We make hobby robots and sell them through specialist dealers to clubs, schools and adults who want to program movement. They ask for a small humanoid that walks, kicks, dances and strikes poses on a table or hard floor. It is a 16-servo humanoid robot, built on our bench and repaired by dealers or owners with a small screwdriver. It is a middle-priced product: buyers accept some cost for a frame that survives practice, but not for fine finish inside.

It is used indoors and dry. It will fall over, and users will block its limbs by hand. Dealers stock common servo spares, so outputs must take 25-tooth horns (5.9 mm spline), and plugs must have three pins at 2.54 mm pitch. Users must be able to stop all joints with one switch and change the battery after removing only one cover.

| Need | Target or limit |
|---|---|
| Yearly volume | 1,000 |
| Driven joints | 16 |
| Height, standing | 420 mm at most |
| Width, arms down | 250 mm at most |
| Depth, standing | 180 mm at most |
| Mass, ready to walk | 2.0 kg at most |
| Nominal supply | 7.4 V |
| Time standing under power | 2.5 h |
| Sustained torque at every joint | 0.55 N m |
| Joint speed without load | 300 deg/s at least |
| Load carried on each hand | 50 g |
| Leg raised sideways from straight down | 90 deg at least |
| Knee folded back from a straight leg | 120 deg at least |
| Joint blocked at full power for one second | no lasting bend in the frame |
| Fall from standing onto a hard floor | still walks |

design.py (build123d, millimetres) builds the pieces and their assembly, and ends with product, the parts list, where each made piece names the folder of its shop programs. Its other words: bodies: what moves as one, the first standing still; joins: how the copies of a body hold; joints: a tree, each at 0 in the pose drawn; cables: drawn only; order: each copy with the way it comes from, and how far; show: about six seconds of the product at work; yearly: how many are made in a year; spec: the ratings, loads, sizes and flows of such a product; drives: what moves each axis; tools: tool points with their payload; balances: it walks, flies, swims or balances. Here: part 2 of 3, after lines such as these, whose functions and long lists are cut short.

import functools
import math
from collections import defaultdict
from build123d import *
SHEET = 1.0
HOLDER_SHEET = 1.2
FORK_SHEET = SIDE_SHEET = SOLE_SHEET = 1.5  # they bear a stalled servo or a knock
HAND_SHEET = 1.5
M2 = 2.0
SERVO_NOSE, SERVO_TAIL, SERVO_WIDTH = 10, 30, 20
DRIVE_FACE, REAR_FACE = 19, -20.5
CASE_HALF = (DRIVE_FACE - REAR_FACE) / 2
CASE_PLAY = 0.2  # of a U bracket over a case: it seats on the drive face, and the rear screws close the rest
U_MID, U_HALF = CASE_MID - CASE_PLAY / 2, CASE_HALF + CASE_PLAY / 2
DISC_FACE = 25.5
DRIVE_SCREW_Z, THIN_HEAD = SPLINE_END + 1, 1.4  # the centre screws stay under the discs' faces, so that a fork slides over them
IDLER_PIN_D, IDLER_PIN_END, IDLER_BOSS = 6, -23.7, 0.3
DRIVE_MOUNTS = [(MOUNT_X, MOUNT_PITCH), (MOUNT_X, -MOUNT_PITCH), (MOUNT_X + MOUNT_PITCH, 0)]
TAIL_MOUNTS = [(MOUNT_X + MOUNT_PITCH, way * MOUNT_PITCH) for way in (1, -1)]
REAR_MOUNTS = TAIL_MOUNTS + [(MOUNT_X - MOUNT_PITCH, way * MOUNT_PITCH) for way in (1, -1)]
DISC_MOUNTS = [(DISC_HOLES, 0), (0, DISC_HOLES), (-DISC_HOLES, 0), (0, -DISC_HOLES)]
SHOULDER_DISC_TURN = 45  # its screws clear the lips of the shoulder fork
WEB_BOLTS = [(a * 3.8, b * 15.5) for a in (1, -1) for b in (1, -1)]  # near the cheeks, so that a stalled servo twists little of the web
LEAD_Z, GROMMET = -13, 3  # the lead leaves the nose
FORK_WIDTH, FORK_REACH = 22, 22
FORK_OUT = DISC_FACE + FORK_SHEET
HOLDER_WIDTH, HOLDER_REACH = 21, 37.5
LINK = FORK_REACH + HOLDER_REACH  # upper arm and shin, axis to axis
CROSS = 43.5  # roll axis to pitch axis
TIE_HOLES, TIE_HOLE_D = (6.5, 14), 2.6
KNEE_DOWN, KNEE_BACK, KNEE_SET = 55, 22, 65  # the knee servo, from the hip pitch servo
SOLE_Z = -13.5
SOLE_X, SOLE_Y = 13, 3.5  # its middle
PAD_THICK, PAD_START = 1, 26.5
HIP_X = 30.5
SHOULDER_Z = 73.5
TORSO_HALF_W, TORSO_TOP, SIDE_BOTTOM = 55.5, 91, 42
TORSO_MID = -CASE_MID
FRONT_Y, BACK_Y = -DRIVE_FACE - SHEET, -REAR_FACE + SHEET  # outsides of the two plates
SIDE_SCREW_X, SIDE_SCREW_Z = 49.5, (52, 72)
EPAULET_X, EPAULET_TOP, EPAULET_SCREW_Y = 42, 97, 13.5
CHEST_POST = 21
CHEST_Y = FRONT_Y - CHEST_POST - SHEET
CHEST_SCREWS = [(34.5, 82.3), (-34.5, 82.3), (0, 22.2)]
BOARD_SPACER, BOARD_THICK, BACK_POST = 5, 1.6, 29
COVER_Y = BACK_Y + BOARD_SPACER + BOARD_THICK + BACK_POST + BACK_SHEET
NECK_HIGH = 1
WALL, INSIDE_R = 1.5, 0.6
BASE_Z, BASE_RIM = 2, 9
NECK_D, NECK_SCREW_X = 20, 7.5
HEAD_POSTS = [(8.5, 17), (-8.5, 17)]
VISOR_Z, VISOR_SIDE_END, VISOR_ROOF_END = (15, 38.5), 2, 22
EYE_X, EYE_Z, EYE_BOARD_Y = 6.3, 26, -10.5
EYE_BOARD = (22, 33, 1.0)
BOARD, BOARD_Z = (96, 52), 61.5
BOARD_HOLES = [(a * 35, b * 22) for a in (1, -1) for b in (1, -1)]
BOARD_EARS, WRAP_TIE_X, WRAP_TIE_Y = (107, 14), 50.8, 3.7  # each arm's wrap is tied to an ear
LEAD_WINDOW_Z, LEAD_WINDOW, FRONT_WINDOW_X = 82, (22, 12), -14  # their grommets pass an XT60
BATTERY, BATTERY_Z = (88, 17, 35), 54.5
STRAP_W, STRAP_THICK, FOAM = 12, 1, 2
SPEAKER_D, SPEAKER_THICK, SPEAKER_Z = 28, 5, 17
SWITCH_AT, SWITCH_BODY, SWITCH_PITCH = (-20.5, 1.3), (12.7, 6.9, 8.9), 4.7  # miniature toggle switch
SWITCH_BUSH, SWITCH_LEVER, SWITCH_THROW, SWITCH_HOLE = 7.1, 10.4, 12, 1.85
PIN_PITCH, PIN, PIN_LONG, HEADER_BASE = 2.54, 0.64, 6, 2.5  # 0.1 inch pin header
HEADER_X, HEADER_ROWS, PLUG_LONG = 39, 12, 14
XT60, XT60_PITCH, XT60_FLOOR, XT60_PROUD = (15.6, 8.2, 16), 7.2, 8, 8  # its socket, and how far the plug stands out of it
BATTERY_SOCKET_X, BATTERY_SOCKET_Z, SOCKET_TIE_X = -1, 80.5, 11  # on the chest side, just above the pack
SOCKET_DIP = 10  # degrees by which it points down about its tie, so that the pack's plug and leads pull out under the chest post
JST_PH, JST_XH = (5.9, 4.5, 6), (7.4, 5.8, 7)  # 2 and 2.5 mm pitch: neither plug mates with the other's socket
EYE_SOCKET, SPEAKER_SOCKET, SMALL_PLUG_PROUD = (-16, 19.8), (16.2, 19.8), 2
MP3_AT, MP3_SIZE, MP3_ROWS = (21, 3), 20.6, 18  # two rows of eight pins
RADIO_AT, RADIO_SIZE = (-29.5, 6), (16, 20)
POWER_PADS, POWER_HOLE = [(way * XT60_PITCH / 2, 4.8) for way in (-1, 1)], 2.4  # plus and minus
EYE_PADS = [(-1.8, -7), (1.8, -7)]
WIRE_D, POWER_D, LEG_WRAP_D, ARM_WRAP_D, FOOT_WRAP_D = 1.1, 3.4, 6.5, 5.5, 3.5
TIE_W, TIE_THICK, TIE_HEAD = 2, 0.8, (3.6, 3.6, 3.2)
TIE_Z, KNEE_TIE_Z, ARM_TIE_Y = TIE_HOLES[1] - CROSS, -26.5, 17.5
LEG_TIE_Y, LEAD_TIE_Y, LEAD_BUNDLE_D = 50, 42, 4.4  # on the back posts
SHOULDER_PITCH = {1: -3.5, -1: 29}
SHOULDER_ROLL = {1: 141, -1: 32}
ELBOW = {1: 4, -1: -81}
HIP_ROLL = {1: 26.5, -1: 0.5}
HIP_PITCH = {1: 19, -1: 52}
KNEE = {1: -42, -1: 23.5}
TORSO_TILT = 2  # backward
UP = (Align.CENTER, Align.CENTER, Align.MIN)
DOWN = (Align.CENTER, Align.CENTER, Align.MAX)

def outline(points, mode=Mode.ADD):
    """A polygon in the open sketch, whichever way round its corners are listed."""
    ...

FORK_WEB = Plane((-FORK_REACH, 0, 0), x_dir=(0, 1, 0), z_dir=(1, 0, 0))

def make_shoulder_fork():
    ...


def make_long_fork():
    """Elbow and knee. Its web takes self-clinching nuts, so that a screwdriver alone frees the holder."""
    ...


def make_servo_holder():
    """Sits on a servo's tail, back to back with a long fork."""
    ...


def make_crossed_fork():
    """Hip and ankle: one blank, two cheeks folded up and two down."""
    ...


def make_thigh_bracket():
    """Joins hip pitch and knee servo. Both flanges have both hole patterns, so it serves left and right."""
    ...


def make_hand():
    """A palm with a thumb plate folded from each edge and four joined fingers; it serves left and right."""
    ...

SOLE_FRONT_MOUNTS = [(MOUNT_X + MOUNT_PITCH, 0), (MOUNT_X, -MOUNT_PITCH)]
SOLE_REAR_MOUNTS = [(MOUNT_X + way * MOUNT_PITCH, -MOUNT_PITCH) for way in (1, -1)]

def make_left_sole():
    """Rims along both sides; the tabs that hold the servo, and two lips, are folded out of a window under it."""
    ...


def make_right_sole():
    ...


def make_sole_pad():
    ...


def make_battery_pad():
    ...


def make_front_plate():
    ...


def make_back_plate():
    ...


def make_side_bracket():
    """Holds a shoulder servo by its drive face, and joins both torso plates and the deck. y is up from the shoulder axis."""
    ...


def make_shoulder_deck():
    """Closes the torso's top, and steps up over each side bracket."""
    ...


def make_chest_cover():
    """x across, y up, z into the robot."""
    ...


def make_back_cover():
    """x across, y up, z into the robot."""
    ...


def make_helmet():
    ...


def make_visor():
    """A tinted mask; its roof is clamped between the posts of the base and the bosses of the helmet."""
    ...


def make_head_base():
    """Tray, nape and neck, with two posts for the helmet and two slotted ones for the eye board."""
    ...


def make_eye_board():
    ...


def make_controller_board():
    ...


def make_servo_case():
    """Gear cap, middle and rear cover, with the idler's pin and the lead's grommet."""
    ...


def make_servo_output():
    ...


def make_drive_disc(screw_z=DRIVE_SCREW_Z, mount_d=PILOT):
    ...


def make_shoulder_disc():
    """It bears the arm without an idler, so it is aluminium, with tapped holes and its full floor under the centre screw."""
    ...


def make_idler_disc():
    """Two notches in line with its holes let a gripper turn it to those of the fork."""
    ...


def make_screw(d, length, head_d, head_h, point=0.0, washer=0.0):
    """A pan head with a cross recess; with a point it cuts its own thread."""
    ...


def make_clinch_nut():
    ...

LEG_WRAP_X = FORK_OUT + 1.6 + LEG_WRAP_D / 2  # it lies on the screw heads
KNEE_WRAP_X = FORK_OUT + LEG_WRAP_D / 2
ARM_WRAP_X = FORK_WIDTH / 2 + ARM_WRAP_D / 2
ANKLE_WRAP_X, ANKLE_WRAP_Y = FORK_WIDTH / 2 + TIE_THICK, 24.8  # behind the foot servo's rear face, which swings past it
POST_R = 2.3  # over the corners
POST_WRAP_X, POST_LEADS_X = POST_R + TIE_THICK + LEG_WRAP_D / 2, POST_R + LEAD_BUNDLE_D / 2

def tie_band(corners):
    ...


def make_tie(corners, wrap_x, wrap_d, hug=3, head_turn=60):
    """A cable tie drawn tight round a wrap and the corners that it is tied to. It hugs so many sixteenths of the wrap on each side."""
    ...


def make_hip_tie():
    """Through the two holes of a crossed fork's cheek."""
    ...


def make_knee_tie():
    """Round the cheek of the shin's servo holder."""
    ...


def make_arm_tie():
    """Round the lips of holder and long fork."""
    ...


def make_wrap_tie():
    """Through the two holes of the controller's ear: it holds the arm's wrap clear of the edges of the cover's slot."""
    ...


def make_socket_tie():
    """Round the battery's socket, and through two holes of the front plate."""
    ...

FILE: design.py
def make_ankle_tie():
    """A figure of eight through the outer hole of the ankle's rear cheek, and round the leg's wrap beside that cheek's edge."""
    edge, hole = FORK_WIDTH / 2, TIE_HOLES[0] + TIE_THICK / 2
    with BuildPart() as tie:
        tie_band([(hole, DISC_FACE), (edge, DISC_FACE), (edge, FORK_OUT), (hole, FORK_OUT)])
        with Locations((edge + TIE_THICK, FORK_OUT + TIE_THICK)):
            Box(TIE_W, 1.5 * TIE_THICK, TIE_W)
        with Locations(Pos(ANKLE_WRAP_X + TIE_W / 2, ANKLE_WRAP_Y) * Rot(0, 90, 0)):
            Cylinder(LEG_WRAP_D / 2 + TIE_THICK, TIE_W)
            with Locations((0, LEG_WRAP_D / 2)):
                Box(*TIE_HEAD, align=(Align.CENTER, Align.MIN, Align.CENTER))
            Cylinder(LEG_WRAP_D / 2, TIE_W, mode=Mode.SUBTRACT)
    return tie.part


def make_lead_tie():
    """Round an upper back post and the arm's two leads, which run along it."""
    return make_tie([(POST_R / 2, 2), (-POST_R / 2, 2), (-POST_R, 0), (-POST_R / 2, -2), (POST_R / 2, -2)], POST_LEADS_X, LEAD_BUNDLE_D, 4)


def make_post_tie():
    """A figure of eight round a lower back post and the leg's wrap, which crosses it."""
    with BuildPart() as tie:
        with BuildSketch():
            RegularPolygon(2 + TIE_THICK, 6, major_radius=False)
            RegularPolygon(2, 6, major_radius=False, mode=Mode.SUBTRACT)
        extrude(amount=TIE_W / 2, both=True)
        with Locations(Pos(POST_WRAP_X, 0) * Rot(90, 0, 0)):
            Cylinder(LEG_WRAP_D / 2 + TIE_THICK - 0.05, TIE_W)
            with Locations((LEG_WRAP_D / 2, 0)):
                Box(*TIE_HEAD, align=(Align.MIN, Align.CENTER, Align.CENTER))
            Cylinder(LEG_WRAP_D / 2, TIE_W, mode=Mode.SUBTRACT)
    return tie.part


def make_grommet():
    length, width = LEAD_WINDOW
    with BuildPart() as grommet:
        with BuildSketch(Plane.XY.offset(-1)):
            SlotOverall(length + 2.4, width + 2.4)
            SlotOverall(length - 2, width - 2, mode=Mode.SUBTRACT)
        extrude(amount=SHEET + 2)
        with BuildSketch():
            SlotOverall(length + 4, width + 4)
            SlotOverall(length, width, mode=Mode.SUBTRACT)
        extrude(amount=SHEET, mode=Mode.SUBTRACT)
    return grommet.part


POST_THREAD, POST_STUD = 5, 4
POST_SLOT = (0.8, 1)  # width and depth, for a flat blade


def make_post(length, stud=0):
    """A hexagonal standoff, M2. One with a stud has a screwdriver slot across its other end."""
    with BuildPart() as post:
        with BuildSketch():
            RegularPolygon(2, 6, major_radius=False)
        extrude(amount=length)
        with Locations((0, 0, length)):
            Cylinder(M2 / 2, length if length < 2 * POST_THREAD else POST_THREAD, align=DOWN, mode=Mode.SUBTRACT)
        if stud:
            Cylinder(M2 / 2, stud, align=DOWN)
            with Locations((0, 0, length)):
                Box(3 * M2, *POST_SLOT, align=DOWN, mode=Mode.SUBTRACT)
        else:
            Cylinder(M2 / 2, POST_THREAD, align=UP, mode=Mode.SUBTRACT)
    return post.part


def make_battery():
    with BuildPart() as pack:
        Box(*BATTERY)
        fillet(pack.edges().filter_by(Axis.X), 2)
    return pack.part


def make_battery_strap():
    """Round the battery and the strip of front plate behind it."""
    with BuildPart() as strap:
        with BuildSketch(Plane.YZ), Locations(((SHEET + FOAM) / 2, 0)):
            RectangleRounded(BATTERY[1] + FOAM + SHEET + 2 * STRAP_THICK, BATTERY[2] + 2 * STRAP_THICK, 1.5)
            RectangleRounded(BATTERY[1] + FOAM + SHEET, BATTERY[2], 0.5, mode=Mode.SUBTRACT)
        extrude(amount=STRAP_W / 2, both=True)
    return strap.part


def make_speaker():
    with BuildPart() as speaker:
        Cylinder(SPEAKER_D / 2, 2.5, align=UP)
        Cylinder(8, SPEAKER_THICK, align=UP)
        Cylinder(SPEAKER_D / 2 - 2, 1, align=UP, mode=Mode.SUBTRACT)
    return speaker.part


def make_switch():
    """It stands on the board; its lever is drawn switched on."""
    with BuildPart() as switch:
        Box(*SWITCH_BODY, align=UP)
        with Locations((0, 0, SWITCH_BODY[2])):
            Cylinder(3.1, SWITCH_BUSH, align=UP)
        with Locations(Pos(0, 0, SWITCH_BODY[2] + SWITCH_BUSH - 1) * Rot(0, SWITCH_THROW, 0)):
            Cone(1.2, 1.5, SWITCH_LEVER + 1, align=UP)
        fillet(switch.edges().sort_by(Axis.Z)[-1], 1)
    return switch.part


GRIP = 0.04  # by which a contact is tight


def make_servo_header():
    with BuildPart() as header:
        Box(3 * PIN_PITCH, HEADER_ROWS * PIN_PITCH, HEADER_BASE, align=UP)
        with GridLocations(PIN_PITCH, PIN_PITCH, 3, HEADER_ROWS):
            Box(PIN, PIN, HEADER_BASE + PIN_LONG, align=UP)
    return header.part


def make_servo_plug():
    """JR style. Turned round, it keeps plus on plus, and the resistor in its pulse line holds the current under 9 mA."""
    with BuildPart() as plug:
        Box(7.8, 2.44, PLUG_LONG, align=UP)
        chamfer(plug.edges().filter_by(Axis.Z).group_by(Axis.Y)[0], 0.5)
        with GridLocations(PIN_PITCH, 0, 3, 1):
            Box(PIN - GRIP, PIN - GRIP, PIN_LONG, align=UP, mode=Mode.SUBTRACT)
            with Locations((0, 0, PLUG_LONG)):
                Box(1.5, 1.5, PLUG_LONG - PIN_LONG + 1, align=DOWN, mode=Mode.SUBTRACT)
    return plug.part


def keyed(width, depth, key):
    outline([(-width / 2, -depth / 2), (width / 2 - key, -depth / 2), (width / 2, key - depth / 2), (width / 2, depth / 2 - key), (width / 2 - key, depth / 2), (-width / 2, depth / 2)])


def make_socket(width, depth, height, floor=2):
    """A shrouded, keyed two-pole socket."""
    with BuildPart() as socket:
        with BuildSketch():
            keyed(width, depth, depth / 4)
        extrude(amount=height)
        with BuildSketch(Plane.XY.offset(floor)):
            keyed(width - 1.2, depth - 1.2, depth / 5)
        extrude(amount=height, mode=Mode.SUBTRACT)
    return socket.part


def make_plug(width, depth, height, proud=SMALL_PLUG_PROUD, floor=2):
    with BuildPart() as plug:
        with BuildSketch(Plane.XY.offset(floor)):
            keyed(width - 1.2 + GRIP, depth - 1.2 + GRIP, depth / 5)
        extrude(amount=height - floor)
        with BuildSketch(Plane.XY.offset(height)):
            keyed(width, depth, depth / 4)
        extrude(amount=proud)
    return plug.part


def make_mp3_module():
    with BuildPart() as module:
        with GridLocations(MP3_ROWS, 0, 2, 1):
            Box(PIN_PITCH, 8 * PIN_PITCH, HEADER_BASE, align=UP)
        with Locations((0, 0, HEADER_BASE)):
            Box(MP3_SIZE, MP3_SIZE, 1.2, align=UP)
        with Locations((0, -2, HEADER_BASE + 1.2)):
            Box(14.5, 15, 1.9, align=UP)
    return module.part


def make_radio_module():
    """It stands on its edge, on one row of six pins."""
    with BuildPart() as module:
        Box(PIN_PITCH, 6 * PIN_PITCH, HEADER_BASE, align=UP)
        with Locations((0, 0, HEADER_BASE)):
            Box(1, RADIO_SIZE[0], RADIO_SIZE[1] - HEADER_BASE, align=UP)
        with Locations((1.2, 0, 6)):
            Box(1.6, 11, 8, align=UP)
    return module.part


# Placing: each copy is noted with its body, and each step of assembly with its way in

PLACES, BODIES, JOINS, JOINTS, DRIVES = defaultdict(list), {"torso": []}, [], [], []
SIDES = {1: "left", -1: "right"}
FRONTWARD, UPWARD, DOWNWARD = (0, -1, 0), (0, 0, 1), (0, 0, -1)
TURNED_OVER = Rot(180, 0, 0)
STALL, SPEED = 1.67, 375  # N m and degrees a second at 7.4 V
RATED = 0.55  # N m for long; the maker states none, so a third of the stall torque


def lie(x, z):
    return Plane((0, 0, 0), x_dir=x, z_dir=z).location


def point(frame, at=(0, 0, 0)):
    return [round(v, 3) for v in (frame * Pos(*at)).position]


def heading(frame, way):
    return [round(v, 7) for v in ((frame * Pos(*way)).position - frame.position).normalized()]


def fit(piece, body, place):
    PLACES[piece].append(place)
    BODIES.setdefault(body, []).append(copy := f"{piece}-{len(PLACES[piece])}")
    return copy


def put(copies, frame=None, way=UPWARD, travel=15):
    step = {"put": [copies] if isinstance(copies, str) else copies}
    return step | {"from": heading(frame, way), "travel": travel} if frame is not None else step


def screwed(piece, body, frame, points, z, side=1):
    """Screws whose heads bear at z of the frame, driven from its +z or -z side."""
    places = [frame * Pos(x, y, z) * (Location() if side > 0 else TURNED_OVER) for x, y in points]
    return put([fit(piece, body, place) for place in places], frame, (0, 0, side), 12)


def servo(name, case_body, case, out_body, out, kind="Servo", idler=True):
    """Centres a servo and screws on its discs: a group of that name."""
    unit = [fit(f"{kind} case", case_body, case), fit(f"{kind} output", out_body, out)]
    DRIVES.append({"joint": name, "by": unit, "rated": RATED, "peak": STALL, "speed": SPEED, "brake": False})
    if idler:
        steps = [put(fit("Drive disc", out_body, out), out), screwed("Disc screw", out_body, out, [(0, 0)], DRIVE_SCREW_Z),
                 put(fit("Idler disc", out_body, out), out, DOWNWARD), screwed("Idler screw", case_body, case, [(0, 0)], IDLER_PIN_END, -1)]
    else:
        steps = [put(fit("Shoulder disc", out_body, out), out), screwed("Shoulder screw", out_body, out, [(0, 0)], DISC_FACE)]
    return {"group": f"{name} servo", "steps": [put(unit), *steps]}


def fork_screws(out_body, out):
    """Four screws through each cheek."""
    return [screwed("Tapping screw", out_body, out, DISC_MOUNTS, side * FORK_OUT, side) for side in (1, -1)]


def case_screws(body, case, front, rear, thickness=SHEET):
    return [screwed("Tapping screw", body, case, front, DRIVE_FACE + thickness), screwed("Tapping screw", body, case, rear, REAR_FACE - CASE_PLAY - thickness, -1)]


def hinge(name, on, moves, frame, axis, angle, limits):
    JOINTS.append({"name": name, "type": "hinge", "on": on, "moves": moves, "at": point(frame), "axis": heading(frame, axis), "range": [round(limit - angle, 1) for limit in limits]})


def link(body, case, fork, servo_name):
    """Upper arm or shin: holder and long fork bolted web to web, then the servo into the holder."""
    web = fork * FORK_WEB.location
    long_fork, seats = fit("Long fork", body, fork), [web * Pos(x, y, FORK_SHEET) for x, y in WEB_BOLTS]
    nuts = [put(fit("Clinch nut", body, seat), seat, UPWARD, 5) for seat in seats]
    JOINS.extend([nut["put"][0], long_fork, "press"] for nut in nuts)
    steps = [put(long_fork), *nuts, put(fit("Servo holder", body, case), web, DOWNWARD), screwed("Frame screw", body, web, WEB_BOLTS, -HOLDER_SHEET, -1)]
    return steps + [put(f"@{servo_name} servo", case, (-1, 0, 0), 40), *case_screws(body, case, DRIVE_MOUNTS, REAR_MOUNTS, HOLDER_SHEET)]


def along_side(case, side):
    """Where a bracket lies that covers a servo's +y or -y side."""
    return case * Pos(0, 0, U_MID) * (Location() if side > 0 else TURNED_OVER)


def leg_frames(s, torso):
    """Hip, thigh, knee servo, shin, ankle and foot, and the two ankle angles that keep the sole level."""
    hip = torso * Pos(s * HIP_X, 0, 0) * Rot(0, -s * HIP_ROLL[s], 0)
    thigh = hip * Pos(0, 0, -CROSS) * Rot(-HIP_PITCH[s], 0, 0)
    knee = thigh * Pos(0, KNEE_BACK, -KNEE_DOWN) * Rot(KNEE_SET, 0, 0)
    shin = knee * Rot(KNEE[s], 0, 0)
    x, y, z = heading(shin.inverse(), UPWARD)
    pitch, roll = math.degrees(math.atan2(y, z)), -s * math.degrees(math.asin(x))
    ankle = shin * Pos(0, 0, -LINK) * Rot(-pitch, 0, 0)
    return hip, thigh, knee, shin, ankle, ankle * Pos(0, 0, -CROSS) * Rot(0, -s * roll, 0), pitch, roll


def stance():
    """The torso's place: it leans sideways until both feet stand on the floor."""
    torso = Rot(-TORSO_TILT, 0, 0)
    for _ in range(4):
        left, right = (leg_frames(s, torso)[5].position for s in SIDES)
        torso = Rot(0, math.degrees(math.atan2(left.Z - right.Z, left.X - right.X)), 0) * torso
    return Pos(0, 0, PAD_THICK - SOLE_Z - left.Z) * torso


TORSO = stance()
ANKLE_PITCH, ANKLE_ROLL = ({s: leg_frames(s, TORSO)[k] for s in SIDES} for k in (6, 7))
# The servos turn 180 degrees, 270 in the knees; hip roll, knee and ankle roll end sooner, just before their brackets meet
LIMITS = {"shoulder pitch": (-70, 110), "shoulder roll": (-10, 170), "elbow": (-90, 90), "hip roll": (-45, 105), "hip pitch": (-74, 106), "knee": (-112, 100), "ankle pitch": (-90, 90), "ankle roll": (-60, 24)}
ANGLES = {"shoulder pitch": SHOULDER_PITCH, "shoulder roll": SHOULDER_ROLL, "elbow": ELBOW, "hip roll": HIP_ROLL, "hip pitch": HIP_PITCH, "knee": KNEE, "ankle pitch": ANKLE_PITCH, "ankle roll": ANKLE_ROLL}
ARM_OUT = {"right shoulder roll": 100, "right elbow": -ELBOW[-1]}
MAKE_ROOM = {"left hip roll": ARM_OUT | {"right hip roll": 70}, "right hip roll": ARM_OUT | {"left hip roll": 45}, "left shoulder roll": {"left hip roll": -HIP_ROLL[1]},
             "right shoulder pitch": {"right elbow": -ELBOW[-1]}, "right shoulder roll": {"right elbow": -ELBOW[-1]}}
FRAMES, CASES = {"torso": TORSO}, {}


def driven(s, joint, on, moves, axis, case, out, case_moves, **kind):
    """A joint and its servo. Gives the servo's group, and the screws of its fork."""
    name = f"{SIDES[s]} {joint}"
    hinge(name, on, moves, Location(case.position, FRAMES[moves].orientation), axis, ANGLES[joint][s], LIMITS[joint])
    if name in MAKE_ROOM:
        JOINTS[-1]["after"] = MAKE_ROOM[name]
    case_body, out_body = (moves, on) if case_moves else (on, moves)
    CASES[name] = (case_body, case)
    return servo(name, case_body, case, out_body, out, **kind), fork_screws(out_body, out) if kind.get("idler", True) else []


def leg(s):
    """Gives the groups to build, the hip roll servo's place, and the steps that hang the leg on it."""
    side, outward = SIDES[s], (s, 0, 0)
    hip, thigh, knee, shin, ankle, foot = leg_frames(s, TORSO)[:6]
    names = [f"{side} {part}" for part in ("hip", "thigh", "shin", "ankle", "foot")]
    FRAMES.update(zip(names, (hip, thigh, shin, ankle, foot)))
    hip_b, thigh_b, shin_b, ankle_b, foot_b = names
    roll_case, pitch_case = TORSO * Pos(s * HIP_X, 0, 0) * lie(UPWARD, FRONTWARD), thigh * lie(DOWNWARD, outward)
    knee_case, knee_fork = knee * lie(UPWARD, outward), shin * lie(UPWARD, outward)
    shin_case, foot_case = shin * Pos(0, 0, -LINK) * lie(UPWARD, outward), foot * lie(outward, FRONTWARD)
    servos, screws = zip(
        driven(s, "hip roll", "torso", hip_b, (0, -s, 0), roll_case, hip * lie(UPWARD, FRONTWARD), False),
        driven(s, "hip pitch", hip_b, thigh_b, (-1, 0, 0), pitch_case, hip * Pos(0, 0, -CROSS) * lie(DOWNWARD, outward), True),
        driven(s, "knee", thigh_b, shin_b, (1, 0, 0), knee_case, knee_fork, False, kind="Knee servo"),
        driven(s, "ankle pitch", shin_b, ankle_b, (-1, 0, 0), shin_case, ankle * lie(UPWARD, outward), False),
        driven(s, "ankle roll", ankle_b, foot_b, (0, -s, 0), foot_case, ankle * Pos(0, 0, -CROSS) * lie(DOWNWARD, FRONTWARD), True))

    bracket = along_side(pitch_case, -s)
    thigh_steps = [put(fit("Thigh bracket", thigh_b, bracket)), put(f"@{side} hip pitch servo", thigh, (0, 1, 0), 30), *case_screws(thigh_b, pitch_case, DRIVE_MOUNTS, TAIL_MOUNTS),
                   put(f"@{side} knee servo", knee, DOWNWARD, 30), *case_screws(thigh_b, knee_case, [(x, s * y) for x, y in DRIVE_MOUNTS[1:]], TAIL_MOUNTS)]
    sole = fit(f"{side.capitalize()} sole", foot_b, foot)
    pads = [fit("Sole pad", foot_b, foot * Pos(s * SOLE_X, SOLE_Y, SOLE_Z) * Rot(0, 0, turn)) for turn in (0, 180)]
    JOINS.extend([pad, sole, "glue"] for pad in pads)
    foot_steps = [put(sole), put(pads, foot, DOWNWARD), put(f"@{side} ankle roll servo", foot, UPWARD, 30),
                  *case_screws(foot_b, foot_case, *[[(x, s * z) for x, z in mounts] for mounts in (SOLE_FRONT_MOUNTS, SOLE_REAR_MOUNTS)], SOLE_SHEET)]
    steps = [put(f"@{side} thigh"), put(fit("Crossed fork", hip_b, hip * Pos(0, 0, -CROSS / 2)), hip, UPWARD, 40), *screws[1],
             put(f"@{side} shin", shin, DOWNWARD, 40), *screws[2],
             put(fit("Crossed fork", ankle_b, ankle * Pos(0, 0, -CROSS / 2) * Rot(0, 0, 90)), ankle, DOWNWARD, 40), *screws[3],
             put(f"@{side} foot", foot, DOWNWARD, 40), *screws[4]]
    groups = [{"group": f"{side} thigh", "steps": thigh_steps}, {"group": f"{side} shin", "steps": link(shin_b, shin_case, knee_fork, f"{side} ankle pitch")},
              {"group": f"{side} foot", "steps": foot_steps}, {"group": f"{side} leg", "steps": steps}]
    return [*servos, *groups], roll_case, [put(f"@{side} leg", hip, DOWNWARD, 40), *screws[0]]


def arm(s):
    """Gives the groups to build, and the steps that hang the arm on the torso."""
    side, outward = SIDES[s], (s, 0, 0)
    root = TORSO * Pos(s * (TORSO_HALF_W - SIDE_SHEET - DRIVE_FACE), TORSO_MID, SHOULDER_Z)
    shoulder = root * Rot(-SHOULDER_PITCH[s], 0, 0) * Pos(s * (DISC_FACE + FORK_REACH), 0, 0)
    upper = shoulder * Rot(0, -s * SHOULDER_ROLL[s], 0)
    fore = upper * Pos(0, 0, -LINK) * Rot(0, -s * ELBOW[s], 0)
    shoulder_b, upper_b, fore_b = names = [f"{side} {part}" for part in ("shoulder", "upper arm", "forearm")]
    FRAMES.update(zip(names, (shoulder, upper, fore)))
    pitch_case, pitch_out = root * lie(DOWNWARD, outward), root * Rot(-SHOULDER_PITCH[s], 0, 0) * lie(DOWNWARD, outward) * Rot(0, 0, SHOULDER_DISC_TURN)
    roll_case, fork = upper * lie(DOWNWARD, FRONTWARD), shoulder * lie(outward, FRONTWARD)
    elbow_case, elbow_fork = fore * lie(DOWNWARD, FRONTWARD), upper * Pos(0, 0, -LINK) * lie(DOWNWARD, FRONTWARD)
    servos, screws = zip(
        driven(s, "shoulder pitch", "torso", shoulder_b, (-1, 0, 0), pitch_case, pitch_out, False, idler=False),
        driven(s, "shoulder roll", shoulder_b, upper_b, (0, -s, 0), roll_case, fork, True),
        driven(s, "elbow", upper_b, fore_b, (0, -s, 0), elbow_case, elbow_fork, True))

    bracket, nut_z, flange_y = fit("Side bracket", "torso", pitch_case), DRIVE_FACE + SIDE_SHEET - TORSO_HALF_W + SIDE_SCREW_X, CASE_HALF - SIDE_SHEET
    seats = [Pos(SHOULDER_Z - z, k * flange_y, nut_z) * Rot(k * 90, 0, 0) for z in SIDE_SCREW_Z for k in SIDES]
    seats += [Pos(SHOULDER_Z - EPAULET_TOP + SHEET + SIDE_SHEET, k * EPAULET_SCREW_Y, nut_z) * Rot(0, 90, 0) for k in SIDES]
    nuts = [put(fit("Clinch nut", "torso", pitch_case * seat), pitch_case * seat, UPWARD, 5) for seat in seats]
    JOINS.extend([nut["put"][0], bracket, "press"] for nut in nuts)
    side_steps = [put(bracket), *nuts, put(f"@{side} shoulder pitch servo", pitch_case, DOWNWARD, 30),
                  screwed("Tapping screw", "torso", pitch_case, DRIVE_MOUNTS, DRIVE_FACE + SIDE_SHEET)]
    fore_steps = [put(fit("Hand", fore_b, along_side(elbow_case, s))), put(f"@{side} elbow servo", fore, UPWARD, 30), *case_screws(fore_b, elbow_case, DRIVE_MOUNTS, TAIL_MOUNTS, HAND_SHEET)]
    steps = [*link(upper_b, roll_case, elbow_fork, f"{side} shoulder roll"), put(f"@{side} forearm", upper, DOWNWARD, 40), *screws[2]]
    groups = [{"group": f"{side} side", "steps": side_steps}, {"group": f"{side} forearm", "steps": fore_steps}, {"group": f"{side} arm", "steps": steps}]
    hang = [put(fit("Shoulder fork", shoulder_b, fork), pitch_out), screwed("Web screw", shoulder_b, pitch_out, DISC_MOUNTS, DISC_FACE + FORK_SHEET),
            put(f"@{side} arm", shoulder, outward, 40), *screws[1]]
    return [*servos, *groups], hang


FRONT = TORSO * Pos(0, FRONT_Y + SHEET, 0) * lie((1, 0, 0), FRONTWARD)  # z points out of the robot
BACK = TORSO * Pos(0, BACK_Y - SHEET, 0) * lie((-1, 0, 0), (0, 1, 0))
DECK = TORSO * Pos(0, TORSO_MID, TORSO_TOP)
HEAD = TORSO * Pos(0, 0, TORSO_TOP + NECK_HIGH)
EYES = HEAD * Pos(0, EYE_BOARD_Y, BASE_Z + WALL + EYE_BOARD[1] / 2) * lie((1, 0, 0), FRONTWARD)
PARTS = BACK * Pos(0, BOARD_Z, SHEET + BOARD_SPACER + BOARD_THICK)  # the controller's top face
PACK = TORSO * Pos(0, FRONT_Y - FOAM - BATTERY[1] / 2, BATTERY_Z)
SOCKET_SEAT = TORSO * Pos(SOCKET_TIE_X, FRONT_Y, BATTERY_SOCKET_Z) * Rot(0, SOCKET_DIP, 0)
COUPLING = SOCKET_SEAT * Pos(BATTERY_SOCKET_X - SOCKET_TIE_X, -XT60[0] / 2, 0) * lie(FRONTWARD, (1, 0, 0))  # the pack's plug goes in along -z
SPEAKER = BACK * Pos(0, SPEAKER_Z, 0) * TURNED_OVER
POSTS = [(x, BOARD_Z + z) for x, z in BOARD_HOLES]
POST_X, POST_Z = POSTS[0][0], (POSTS[0][1], POSTS[1][1])
FLANGE_SCREWS = {s: [(s * SIDE_SCREW_X, z) for z in SIDE_SCREW_Z] for s in SIDES}
CHANNELS = {"shoulder pitch": 0, "shoulder roll": 1, "elbow": 2, "hip roll": 5, "hip pitch": 6, "knee": 7, "ankle pitch": 8, "ankle roll": 9}  # header rows, from the top


def plug_place(s, joint):
    return PARTS * Pos(-s * HEADER_X, ((HEADER_ROWS - 1) / 2 - CHANNELS[joint]) * PIN_PITCH, HEADER_BASE)


def head():
    base, helmet = fit("Head base", "torso", HEAD), fit("Helmet", "torso", HEAD)
    return {"group": "head", "steps": [
        put(base), put(fit("Eye board", "torso", EYES), HEAD, UPWARD, 40), put(fit("Visor", "torso", HEAD), HEAD, UPWARD, 40), put(helmet, HEAD, UPWARD, 50),
        screwed("Helmet screw", "torso", HEAD, HEAD_POSTS, VISOR_Z[1] - 2 * WALL, -1) | {"travel": 45},
        put(fit("Shoulder deck", "torso", DECK), HEAD, DOWNWARD), screwed("Tapping screw", "torso", DECK, [(s * NECK_SCREW_X, 0) for s in SIDES], -SHEET, -1)]}


def controller():
    """Gives the board's group, and the steps that plug the leads in."""
    board = fit("Controller board", "torso", PARTS * Pos(0, 0, -BOARD_THICK))
    soldered, plugs = [fit(part, "torso", PARTS * Pos(*at)) for part, at in (("MP3 module", MP3_AT), ("Radio module", RADIO_AT), ("Power switch", SWITCH_AT))], []
    for s in SIDES:
        soldered.append(fit("Servo header", "torso", PARTS * Pos(-s * HEADER_X, 0, 0)))
        plugs += [(fit("Servo plug", "torso", plug_place(s, joint)), soldered[-1]) for joint in CHANNELS]
    for kind, at in (("Small", EYE_SOCKET), ("Speaker", SPEAKER_SOCKET)):
        soldered.append(fit(f"{kind} socket", "torso", PARTS * Pos(*at)))
        plugs.append((fit(f"{kind} plug", "torso", PARTS * Pos(*at)), soldered[-1]))
    JOINS.extend([part, board, "solder"] for part in soldered)
    JOINS.extend([plug, socket, "press"] for plug, socket in plugs)
    return {"group": "controller", "steps": [put(board), put(soldered, PARTS, UPWARD, 25)]}, [put([plug for plug, _ in plugs[k::2]], PARTS, UPWARD, 25) for k in (0, 1)]


def ties():
    """They hold the wraps, once the leads are plugged in."""
    steps = []
    for s, side in SIDES.items():
        outward, hip, shin, ankle, upper = lie((s, 0, 0), (0, 0, s)), *(f"{side} {part}" for part in ("hip", "shin", "ankle", "upper arm"))
        for piece, body, place, holder in (("Hip tie", hip, FRAMES[hip] * Pos(0, 0, TIE_Z) * outward, "Crossed fork"),
                                           ("Knee tie", shin, FRAMES[shin] * Pos(0, 0, KNEE_TIE_Z) * outward, "Servo holder"),
                                           ("Ankle tie", ankle, FRAMES[ankle] * Pos(0, 0, TIE_Z) * outward, "Crossed fork"),
                                           ("Arm tie", upper, FRAMES[upper] * Pos(0, ARM_TIE_Y, -HOLDER_REACH) * lie((s, 0, 0), (0, -s, 0)), "Long fork"),
                                           ("Wrap tie", "torso", PARTS * Pos(-s * WRAP_TIE_X, 0, 0) * lie(UPWARD, (1, 0, 0)), "Controller board"),
                                           ("Lead tie", "torso", TORSO * Pos(s * POST_X, LEAD_TIE_Y, POST_Z[0]) * lie((s, 0, 0), (0, s, 0)), f"Back post-{2 + s}"),
                                           ("Post tie", "torso", TORSO * Pos(s * POST_X, LEG_TIE_Y, POST_Z[1]) * lie((-s, 0, 0), (0, s, 0)), f"Back post-{3 + s}")):
            JOINS.append([tie := fit(piece, body, place), next(copy for copy in BODIES[body] if copy.startswith(holder)), "tie"])
            steps.append(put(tie) | {"in_place": "threaded"})
    return steps


def robot():
    """The whole order of assembly."""
    legs, arms = {s: leg(s) for s in SIDES}, {s: arm(s) for s in SIDES}
    board, plug_in = controller()
    back, speaker = fit("Back plate", "torso", BACK), fit("Speaker", "torso", SPEAKER)
    front, battery, strap = fit("Front plate", "torso", FRONT), fit("Battery", "torso", PACK), fit("Battery strap", "torso", PACK)
    socket, plug = fit("Battery socket", "torso", COUPLING), fit("Battery plug", "torso", COUPLING)
    socket_tie = fit("Socket tie", "torso", SOCKET_SEAT * lie(FRONTWARD, (-1, 0, 0)))
    pad = fit("Battery pad", "torso", FRONT * Pos(0, BATTERY_Z, SHEET))
    grommets = [fit("Grommet", "torso", plate * Pos(x, LEAD_WINDOW_Z, 0)) for plate, x in ((FRONT, FRONT_WINDOW_X), (BACK, 0))]
    JOINS.extend([[speaker, back, "glue"], [pad, front, "glue"], [grommets[0], front, "snap"], [grommets[1], back, "snap"]])
    JOINS.extend([strap, copy, "tie"] for copy in (battery, front))
    JOINS.extend([socket_tie, copy, "tie"] for copy in (socket, front))
    JOINS.append([plug, socket, "press"])
    order = [group for s in SIDES for group in legs[s][0] + arms[s][0]] + [head(), board]
    order.append({"group": "breast", "steps": [
        put(front), put([fit("Chest post", "torso", FRONT * Pos(x, z, SHEET)) for x, z in CHEST_SCREWS], FRONT), screwed("Frame screw", "torso", FRONT, CHEST_SCREWS, 0, -1),
        put(grommets[0], FRONT), put(pad, FRONT)]})
    order += [put(back), put(grommets[1], BACK), put(speaker, SPEAKER), put([fit("Board spacer", "torso", BACK * Pos(x, z, SHEET)) for x, z in POSTS], BACK), screwed("Spacer screw", "torso", BACK, POSTS, 0, -1)]
    for s, side in SIDES.items():
        order += [put(f"@{side} hip roll servo", FRONT, UPWARD, 30), screwed("Tapping screw", "torso", legs[s][1], REAR_MOUNTS, REAR_FACE - SHEET, -1),
                  put(f"@{side} side", FRONT, UPWARD, 45), screwed("Frame screw", "torso", BACK, FLANGE_SCREWS[-s], SHEET)]
    order += [put("@breast", FRONT, UPWARD, 30), screwed("Frame screw", "torso", FRONT, FLANGE_SCREWS[1] + FLANGE_SCREWS[-1], SHEET)]
    order += [screwed("Tapping screw", "torso", legs[s][1], DRIVE_MOUNTS, DRIVE_FACE + SHEET) for s in SIDES]
    # The controller's supply lead is drawn through both grommets while the top is still open
    order += [put("@controller", BACK, UPWARD, 30), put([fit("Back post", "torso", PARTS * Pos(x, z, 0)) for x, z in BOARD_HOLES], BACK), put(socket, FRONT), put(socket_tie) | {"in_place": "threaded"}]
    order += [put("@head", HEAD, UPWARD, 30), screwed("Frame screw", "torso", DECK, [(s * SIDE_SCREW_X, k * EPAULET_SCREW_Y) for s in SIDES for k in SIDES], EPAULET_TOP - TORSO_TOP)]
    order += [step for s in SIDES for step in arms[s][1] + legs[s][2]]
    cover, chest = TORSO * Pos(0, COVER_Y, 0) * lie((1, 0, 0), FRONTWARD), TORSO * Pos(0, CHEST_Y, 0) * lie((-1, 0, 0), (0, 1, 0))
    order += [*plug_in, *ties(), put(fit("Back cover", "torso", cover), BACK, UPWARD, 45), screwed("Frame screw", "torso", BACK, POSTS, COVER_Y - BACK_Y + SHEET)]
    # The pack comes last, and is changed under the chest cover alone
    order += [put(battery, FRONT, UPWARD, 30), put(strap) | {"in_place": "threaded"}, put(plug) | {"path": [list(Vector(heading(COUPLING, UPWARD)) * (XT60[2] - XT60_FLOOR + 0.3)), list(Vector(heading(FRONT, UPWARD)) * 30)]}]
    return order + [put(fit("Chest cover", "torso", chest), FRONT, UPWARD, 30), screwed("Frame screw", "torso", FRONT, CHEST_SCREWS, FRONT_Y + SHEET - CHEST_Y)]


ORDER = robot()

# Electrics
# Battery rail: 2S lithium pack, 7.4 V (8.4 V full), 50 A; its own board balances it and cuts off at 40 A, when it is hot, full or empty.
#   An XT60 pair in the chest (35 A, 60 A peak) and two 14 AWG silicone leads reach the controller. An 8.4 V 1 A charger plugs into the controller's jack from below.
# Servo rail: the pack's voltage, behind a 40 A fuse and a transistor of 1.4 milliohms. The toggle switch works its gate: it is the stop, and cuts all drives.
#   Estimated: 0.8 A standing (150 minutes), 4 A walking; 32 A with all sixteen servos stalled, which the whole path bears.
#   Each servo (2 A at stall) holds its own motor driver and potentiometer, and has one flat three-wire 24 AWG lead (plus, minus, pulse) to three 3 A header pins.
#   Each channel has a resettable fuse that holds 0.75 A and trips by 1.5 A, and 1 kilohm in its pulse line. There are no brakes and no other sensors.
# 5 V rail: step-down converter behind a 1.5 A fuse and the same switch, for the MP3 module, which drives the speaker (0.6 A), and for the eyes (23 mA).
#   Speaker and eyes have two wires each, and plugs of different pitch.
# 3.3 V rail: linear regulator on the 5 V, 0.25 A, for processor, flash memory, radio module and low-voltage buzzer.
# The leads are 300 long, 420 at the knees and ankles; what is spare is folded under the back cover and not drawn
CABLES = []
REARWARD, OUTWARD, INWARD, WIRE_BEND = (0, 1, 0), (1, 0, 0), (-1, 0, 0), 3.4
FOOT_WRAP = [("ankle", (-3, 22.8, -27.5), OUTWARD), ("ankle", (ANKLE_WRAP_X, 22.9, TIE_Z), OUTWARD)]  # thin, between the foot servo's rear face and the cheek
# At the hip the wrap lies low over the fork's web, and so passes servo and back plate right up to the splits
LEG_WRAP = [("ankle", (ANKLE_WRAP_X, ANKLE_WRAP_Y, TIE_Z), OUTWARD), ("ankle", (26.5, 26.5, -25)), ("ankle", (34, 25.5, -16)), ("ankle", (36.5, 19.5, -3)), ("shin", (32, 4.5, -41)),
            ("shin", (KNEE_WRAP_X, 0, KNEE_TIE_Z), UPWARD), ("shin", (32.2, -2, -5)), ("thigh", (32, 9, -42)), ("thigh", (30.5, 0, -28)), ("thigh", (32.2, -3.5, -10)),
            ("hip", (LEG_WRAP_X, 0, TIE_Z), (0, 0.45, 1)), ("hip", (29, 9, -19.5)), ("hip", (12.5, 31.5, -17.5)), ("torso", (29.5, 47, -2.5)), ("torso", (24.5, 52, 17.5)),
            ("torso", (POST_X - POST_WRAP_X, LEG_TIE_Y, POST_Z[1]), UPWARD), ("torso", (POST_X - POST_WRAP_X, LEG_TIE_Y, POST_Z[1] + 2.5), UPWARD)]
# The arm's loop is 140 long between its ties: enough for both ends of both shoulder ranges, with bends of three diameters
ARM_WRAP = [("upper arm", (ARM_WRAP_X, 8, -HOLDER_REACH), REARWARD), ("upper arm", (ARM_WRAP_X, ARM_TIE_Y, -HOLDER_REACH), REARWARD), ("upper arm", (18, 42, -32)), ("upper arm", (24, 66, -13)),
            ("upper arm", (17.5, 71, 6.5)), ("torso", (69.5, 55, 62.5)), ("torso", (65, 37.5, BOARD_Z), (-0.65, -0.76, 0)),
            *[("torso", (x, BACK_Y + BOARD_SPACER + BOARD_THICK + ARM_WRAP_D / 2, BOARD_Z), INWARD) for x in (WRAP_TIE_X, WRAP_TIE_X - 2)]]
# Plus and minus, from the controller's back through its notch and both grommets
POWER_LEADS = {s: [((s * XT60_PITCH / 2, 37, BOARD_Z + POWER_PADS[0][1]), REARWARD), ((s * 2.8, 47.5, 76.8), UPWARD), ((s * 2, 37, 87.3), FRONTWARD), ((s * 1.8, 21, 83.8),), *rest]
               for s, rest in ((1, [((-5.5, 2, 84.3),), ((-13, -19.5, 84), FRONTWARD)]), (-1, [((-7.5, 5, 80.5),), ((-12.3, -12, 80), FRONTWARD), ((-9.5, -21, 81.5),)]))}
# From each servo's grommet to its wrap, the point of the wrap at which the lead goes in, and its layer in the bundle
LEADS = {"ankle roll": ([("ankle", (-14, 10.5, -26.5)), ("ankle", (-14.5, 20.5, -27.5)), *FOOT_WRAP], 1, 0),
         "ankle pitch": ([("ankle", (2, 21, -15)), ("ankle", (23, 22, -13.5))], 3, 1),
         "knee": ([("shin", (-6, 21, -7)), ("shin", (12, 21, -13)), ("shin", (27, 16, -13)), ("shin", (32, 9, -3))], 7, -1),
         "hip pitch": ([("hip", (4, 23, -34)), ("hip", (25, 16.5, -35)), ("hip", (30.5, 9, -28))], 11, 2),
         "hip roll": ([("hip", (13, 15.5, -16)), ("hip", (16, 24, -17.5))], 12, -2),
         "elbow": ([("upper arm", (19, 7, -47)), ("upper arm", (21, -1, -42)), ("upper arm", (16, 0.5, -37.5))], 0, 0.5),
         "shoulder roll": ([("upper arm", (12.5, 14, 11.5)), ("upper arm", (16, 15, -2)), ("upper arm", (19, 20, -22))], 2, -0.5)}


def spot(s, part, at, way=None):
    """A point of a cable on a body; x is outward."""
    body = part if part == "torso" else f"{SIDES[s]} {part}"
    return [body, point(FRAMES[body], (s * at[0], *at[1:])), way and heading(FRAMES[body], (s * way[0], *way[1:]))]


def on_torso(frame, at, way):
    return ["torso", point(frame, at), heading(frame, way)]


def smooth(spots):
    """Gives each point that has no direction the one between its neighbours."""
    at = [Vector(p) for _, p, _ in spots]
    steps = [(b - a).normalized() for a, b in zip(at, at[1:])]
    ways = [(a + b).normalized() for a, b in zip([steps[0], *steps], [*steps, steps[-1]])]
    return [[body, p, way or [round(v, 4) for v in mean]] for (body, p, way), mean in zip(spots, ways)]


def cable(d, finish, spots):
    CABLES.append({"d": d, "finish": finish, "through": smooth(spots)})
    return CABLES[-1]["through"]


def breadths(spots, first, last=None):
    """The way that a flat lead's breadth points at each spot: it follows the bends, and twists evenly to meet its end."""
    ways, across = [Vector(way) for _, _, way in spots], []
    for way in ways:
        before = across[-1] if across else Vector(first)
        across.append((before - way * before.dot(way)).normalized())
    twist = math.degrees(math.atan2(across[-1].cross(Vector(last)).dot(ways[-1]), across[-1].dot(Vector(last)))) if last else 0
    return [v.rotate(Axis((0, 0, 0), way), twist * k / (len(ways) - 1)) for k, (v, way) in enumerate(zip(across, ways))]


def shifted(spots, shifts):
    return [[body, [round(v, 2) for v in Vector(at) + shift], way] for (body, at, way), shift in zip(spots, shifts)]


def servo_lead(s, joint, loop, wrapped=(), flat=(), fan=()):
    """Three wires side by side, from the servo's grommet to the three contacts of its plug."""
    (body, case), plug = CASES[f"{SIDES[s]} {joint}"], plug_place(s, joint)
    root, side = 0.5 - SERVO_NOSE - GROMMET, math.copysign(1, point(case.inverse(), loop[0][1])[1])
    loop = [[body, point(case, (root - WIRE_BEND, side * WIRE_BEND, LEAD_Z)), heading(case, (0, side, 0))], *loop]
    spots = smooth([[body, point(case, (root, 0, LEAD_Z)), heading(case, (-1, 0, 0))], *loop, *wrapped, *fan, on_torso(plug, (0, 0, PLUG_LONG), DOWNWARD)])
    shaft, pins = heading(case, UPWARD), heading(plug, (s, 0, 0))
    if wrapped:
        across = breadths(spots[:len(loop) + 2], shaft, flat[0])[:-1] + flat[:-1] + breadths(spots[-len(fan) - 2:], flat[-1], pins)
    else:
        across = breadths(spots, shaft, pins)
    pitches = [WIRE_D] * (len(spots) - 2) + [(WIRE_D + PIN_PITCH) / 2, PIN_PITCH]
    for k, colour in ((1, "white"), (0, "red" if joint == "knee" else "black"), (-1, "black")):
        contact = on_torso(plug, (s * k * PIN_PITCH, 0, PIN_LONG + 0.3), DOWNWARD)
        cable(WIRE_D, f"{colour} plastic", [*shifted(spots, [v * k * pitch for v, pitch in zip(across, pitches)]), contact])


def limb_cables(s):
    wraps = {"leg": cable(LEG_WRAP_D, "black plastic", [spot(s, *p) for p in LEG_WRAP]), "arm": cable(ARM_WRAP_D, "black plastic", [spot(s, *p) for p in ARM_WRAP])}
    cable(FOOT_WRAP_D, "black plastic", [spot(s, *p) for p in FOOT_WRAP])
    for joint, (loop, start, layer) in LEADS.items():
        z = BOARD_Z + ((HEADER_ROWS - 1) / 2 - CHANNELS[joint]) * PIN_PITCH
        if joint in ("elbow", "shoulder roll"):
            wrap, y = wraps["arm"], 53.4 + layer * WIRE_D
            fan = [(44.5 - layer, 32, 66), (45.5 + layer, 33, 78), (POST_X + POST_LEADS_X + 0.8, 37, POST_Z[0] + layer * WIRE_D), (POST_X + POST_LEADS_X, LEAD_TIE_Y + 1, POST_Z[0] + layer * WIRE_D),
                   (HEADER_X, y - 2, POST_Z[0] - 1), (HEADER_X, y, z + 4.5)]
        else:
            wrap, y = wraps["leg"], 51 + (z - 57.7) / 2.3
            fan = [(33, y + 0.5, z / 2 + 19.5), (HEADER_X - 0.6, y, z - 2.6)]
        flat = breadths(wrap, REARWARD if wrap is wraps["leg"] else heading(FRAMES[f"{SIDES[s]} upper arm"], UPWARD))
        wrapped = shifted(wrap, [v.cross(Vector(way)) * s * layer * WIRE_D for v, (_, _, way) in zip(flat, wrap)])
        servo_lead(s, joint, [spot(s, *p) for p in loop], wrapped[start:], flat[start:], [spot(s, "torso", p) for p in fan])
    servo_lead(s, "shoulder pitch", [spot(s, "torso", p) for p in [(16, 10, 87.5), (8.5, 13.5, 85.5), (6.2, 22, 84), (6.6, 34, 84), (11, 48, 81), (23, 52.5, 76.5), (33.5, 51.5, 75.5)]])


def torso_cables():
    pack_end, socket_y = BATTERY[0] / 2, FRONT_Y - XT60[0] / 2
    for s, colour in ((1, "red plastic"), (-1, "black plastic")):
        pad, pole, y = POWER_PADS[s < 0], COUPLING * Pos(s * XT60_PITCH / 2, 0, 0), socket_y - s * XT60_PITCH / 2
        # From the controller to the socket in the chest, and from the pack's plug round the pack's end; plus lies in front
        cable(POWER_D, colour, [on_torso(PARTS, (*pad, 0), UPWARD), *(spot(1, "torso", *p) for p in POWER_LEADS[s]), on_torso(pole, (0, 0, 0), UPWARD)])
        round_pack = [((pack_end, y, 75.3), (1, 0, -0.2)), ((pack_end + 8, -27.5 - 2 * s, 65.5), DOWNWARD), ((pack_end, -27.5 - 2 * s, 55.5), (-1, 0, -0.2))]
        cable(POWER_D, colour, [on_torso(pole, (0, 0, XT60[2] + XT60_PROUD), UPWARD), *(spot(1, "torso", *p) for p in round_pack)])
        cable(WIRE_D, colour, [on_torso(EYES, (*EYE_PADS[s > 0], 0), DOWNWARD), on_torso(HEAD, (s * 0.8, TORSO_MID - 1, 2), DOWNWARD), spot(1, "torso", (s * 0.8 + 3, 5, 83)), spot(1, "torso", (5 + s * 0.6, 21, 80), REARWARD),
                               spot(1, "torso", (7.5, 35, 80 + s * 0.7)), spot(1, "torso", (12, 41.5, 80.5 + s * 0.8)), on_torso(PARTS * Pos(*EYE_SOCKET), (-s, 0, JST_PH[2] + SMALL_PLUG_PROUD), DOWNWARD)])
        cable(WIRE_D, colour, [on_torso(SPEAKER, (s * 2, -8, 4), (0, -1, 0)), spot(-1, "torso", (1 + s, 13, 60)), spot(-1, "torso", (3.5 + s * 0.8, 14, 74)), spot(-1, "torso", (5 + s * 0.6, 21, 80), REARWARD),
                               spot(-1, "torso", (7.5, 35, 80 + s * 0.7)), spot(-1, "torso", (12, 42.5, 80.5 + s * 0.8)), on_torso(PARTS * Pos(*SPEAKER_SOCKET), (1.25 * s, 0, JST_XH[2] + SMALL_PLUG_PROUD), DOWNWARD)])


for s in SIDES:
    limb_cables(s)
torso_cables()


THIGH, DOG_LEG = math.hypot(KNEE_BACK, KNEE_DOWN), math.degrees(math.atan2(KNEE_BACK, KNEE_DOWN))


def pose(seconds, left, right):
    move = {}
    for s, (*arm_angles, out, ahead, lift) in ((1, left), (-1, right)):
        height = FRAMES[f"{SIDES[s]} hip"].position.Z - lift - PAD_THICK + SOLE_Z
        spread, drop = math.degrees(math.atan2(out, height)), math.hypot(out, height) - 2 * CROSS
        bend = 2 * math.degrees(math.acos(math.hypot(drop, ahead) / (THIGH + LINK)))
        swing = bend / 2 + math.degrees(math.atan2(ahead, drop))
        angles = [*arm_angles, spread + s * TORSO.orientation.Y, swing + DOG_LEG - TORSO_TILT, bend + DOG_LEG - KNEE_SET, bend - swing, -spread]
        move |= {f"{SIDES[s]} {joint}": round(angle - ANGLES[joint][s], 1) for joint, angle in zip(ANGLES, angles)}
    return {"move": move, "seconds": seconds}


SWAY, FREE_OUT, STEP, SHIFT_TIME = 26, 29, 18, 0.9  # the weight comes over the standing ankle before the other foot lifts
WIDE_SWAY, WIDE_OUT, CROUCH = 31, 124, 22  # in the wide stance the knees give, so that the far foot stays down
BALANCE, GUARD = (0, 90, 0), (80, 0, -65)  # one arm out over the standing leg and the other before the chest relieve the hip


def on_one_leg(s, seconds, ahead, lift, back=0, out=FREE_OUT, sway=SWAY, crouch=0):
    """The foot of this side is free, and so far ahead of its hip; the standing one is so far back."""
    return pose(seconds, *((*GUARD, out, ahead, crouch + lift), (*BALANCE, -sway, -back, crouch))[::s])


WIDE_DOWN, WIDE_UP = ({"ahead": 0, "lift": lift, "out": WIDE_OUT - lift / 2, "sway": WIDE_SWAY, "crouch": CROUCH} for lift in (0, 14))
SHOW = [{"light": True, "seconds": 0.3},
        on_one_leg(1, SHIFT_TIME, **WIDE_DOWN), on_one_leg(1, 0.3, **WIDE_UP), on_one_leg(1, 0.6, 0, 20), on_one_leg(1, 0.4, STEP, 0, STEP),
        on_one_leg(-1, SHIFT_TIME, -STEP, 0, -STEP), on_one_leg(-1, 0.35, -STEP, 22), on_one_leg(-1, 0.45, 80, 38), on_one_leg(-1, 0.4, STEP, 14, STEP / 2), on_one_leg(-1, 0.25, STEP, 0, STEP),
        on_one_leg(1, SHIFT_TIME, -STEP, 0, -STEP), on_one_leg(1, 0.35, 0, 20), on_one_leg(1, 0.6, **WIDE_UP), on_one_leg(1, 0.3, **WIDE_DOWN),
        {"move": {joint["name"]: 0 for joint in JOINTS}, "seconds": SHIFT_TIME}]


def copies(piece, shape):
    return [place * shape for place in PLACES[piece]]


if __name__ == "__main__":
    servo_case, servo_output = make_servo_case(), make_servo_output()
    assembly = Compound(children=[
        *copies("Front plate", make_front_plate()),  # Front plate
        *copies("Back plate", make_back_plate()),  # Back plate
        *copies("Side bracket", make_side_bracket()),  # Side bracket
        *copies("Shoulder deck", make_shoulder_deck()),  # Shoulder deck
        *copies("Chest cover", make_chest_cover()),  # Chest cover
        *copies("Back cover", make_back_cover()),  # Back cover
        *copies("Shoulder fork", make_shoulder_fork()),  # Shoulder fork
        *copies("Servo holder", make_servo_holder()),  # Servo holder
        *copies("Long fork", make_long_fork()),  # Long fork
        *copies("Hand", make_hand()),  # Hand
        *copies("Crossed fork", make_crossed_fork()),  # Crossed fork
        *copies("Thigh bracket", make_thigh_bracket()),  # Thigh bracket
        *copies("Left sole", make_left_sole()),  # Left sole
        *copies("Right sole", make_right_sole()),  # Right sole
        *copies("Sole pad", make_sole_pad()),  # Sole pad
        *copies("Battery pad", make_battery_pad()),  # Battery pad
        *copies("Helmet", make_helmet()),  # Helmet
        *copies("Visor", make_visor()),  # Visor
        *copies("Head base", make_head_base()),  # Head base
        *copies("Eye board", make_eye_board()),  # Eye board
        *copies("Controller board", make_controller_board()),  # Controller board
        *copies("Servo case", servo_case),  # Servo case
        *copies("Servo output", servo_output),  # Servo output
        *copies("Knee servo case", servo_case),  # Knee servo case
        *copies("Knee servo output", servo_output),  # Knee servo output
        *copies("Drive disc", make_drive_disc()),  # Drive disc
        *copies("Shoulder disc", make_shoulder_disc()),  # Shoulder disc
        *copies("Idler disc", make_idler_disc()),  # Idler disc
        *copies("Disc screw", make_screw(3, 6, 5.6, THIN_HEAD)),  # Disc screw
        *copies("Shoulder screw", make_screw(3, 8, 5.6, 2.4)),  # Shoulder screw
        *copies("Idler screw", make_screw(3, 5, 5.2, THIN_HEAD, washer=7)),  # Idler screw
        *copies("Tapping screw", make_screw(2, 6, 3.8, 1.66, point=1.6)),  # Tapping screw
        *copies("Helmet screw", make_screw(2, 10, 3.8, 1.66, point=1.6)),  # Helmet screw
        *copies("Web screw", make_screw(2, 6, 4, 1.6)),  # Web screw
        *copies("Frame screw", make_screw(2, 4, 4, 1.6)),  # Frame screw
        *copies("Spacer screw", make_screw(2, 3, 4, 1.6)),  # Spacer screw
        *copies("Clinch nut", make_clinch_nut()),  # Clinch nut
        *copies("Hip tie", make_hip_tie()),  # Hip tie
        *copies("Knee tie", make_knee_tie()),  # Knee tie
        *copies("Ankle tie", make_ankle_tie()),  # Ankle tie
        *copies("Arm tie", make_arm_tie()),  # Arm tie
        *copies("Wrap tie", make_wrap_tie()),  # Wrap tie
        *copies("Socket tie", make_socket_tie()),  # Socket tie
        *copies("Lead tie", make_lead_tie()),  # Lead tie
        *copies("Post tie", make_post_tie()),  # Post tie
        *copies("Grommet", make_grommet()),  # Grommet
        *copies("Chest post", make_post(CHEST_POST)),  # Chest post
        *copies("Board spacer", make_post(BOARD_SPACER)),  # Board spacer
        *copies("Back post", make_post(BACK_POST, POST_STUD)),  # Back post
        *copies("Battery", make_battery()),  # Battery
        *copies("Battery strap", make_battery_strap()),  # Battery strap
        *copies("Speaker", make_speaker()),  # Speaker
        *copies("Power switch", make_switch()),  # Power switch
        *copies("MP3 module", make_mp3_module()),  # MP3 module
        *copies("Radio module", make_radio_module()),  # Radio module
        *copies("Servo header", make_servo_header()),  # Servo header
        *copies("Servo plug", make_servo_plug()),  # Servo plug
        *copies("Battery socket", make_socket(*XT60, XT60_FLOOR)),  # Battery socket
        *copies("Battery plug", make_plug(*XT60, XT60_PROUD, XT60_FLOOR)),  # Battery plug
        *copies("Small socket", make_socket(*JST_PH)),  # Small socket
        *copies("Small plug", make_plug(*JST_PH)),  # Small plug
        *copies("Speaker socket", make_socket(*JST_XH)),  # Speaker socket
        *copies("Speaker plug", make_plug(*JST_XH)),  # Speaker plug
    ])


def thread(d, pitch, z0, z1, male=False, at=(0, 0)):
    return {"male": male, "d": d, "pitch": pitch, "from": [*at, z0], "to": [*at, z1]}


def made(name, material, finish):
    return {name: {"folder": name.lower().replace(" ", "_"), "material": material, "finish": finish}}


def bought(name, finish, material, grams, *threads):
    return {"bought": name, "finish": finish, "material": material, "grams": grams} | ({"threads": list(threads)} if threads else {})


BLUE, BLACK = "#1a8fdc anodised aluminium", "black plastic"
SHEET_PIECES = ["Front plate", "Back plate", "Side bracket", "Shoulder deck", "Chest cover", "Back cover", "Shoulder fork", "Servo holder", "Long fork", "Hand", "Crossed fork", "Thigh bracket", "Left sole", "Right sole"]
PIECES = {name: piece for sheet in SHEET_PIECES for name, piece in made(sheet, "aluminium 5052-H32", BLUE).items()}
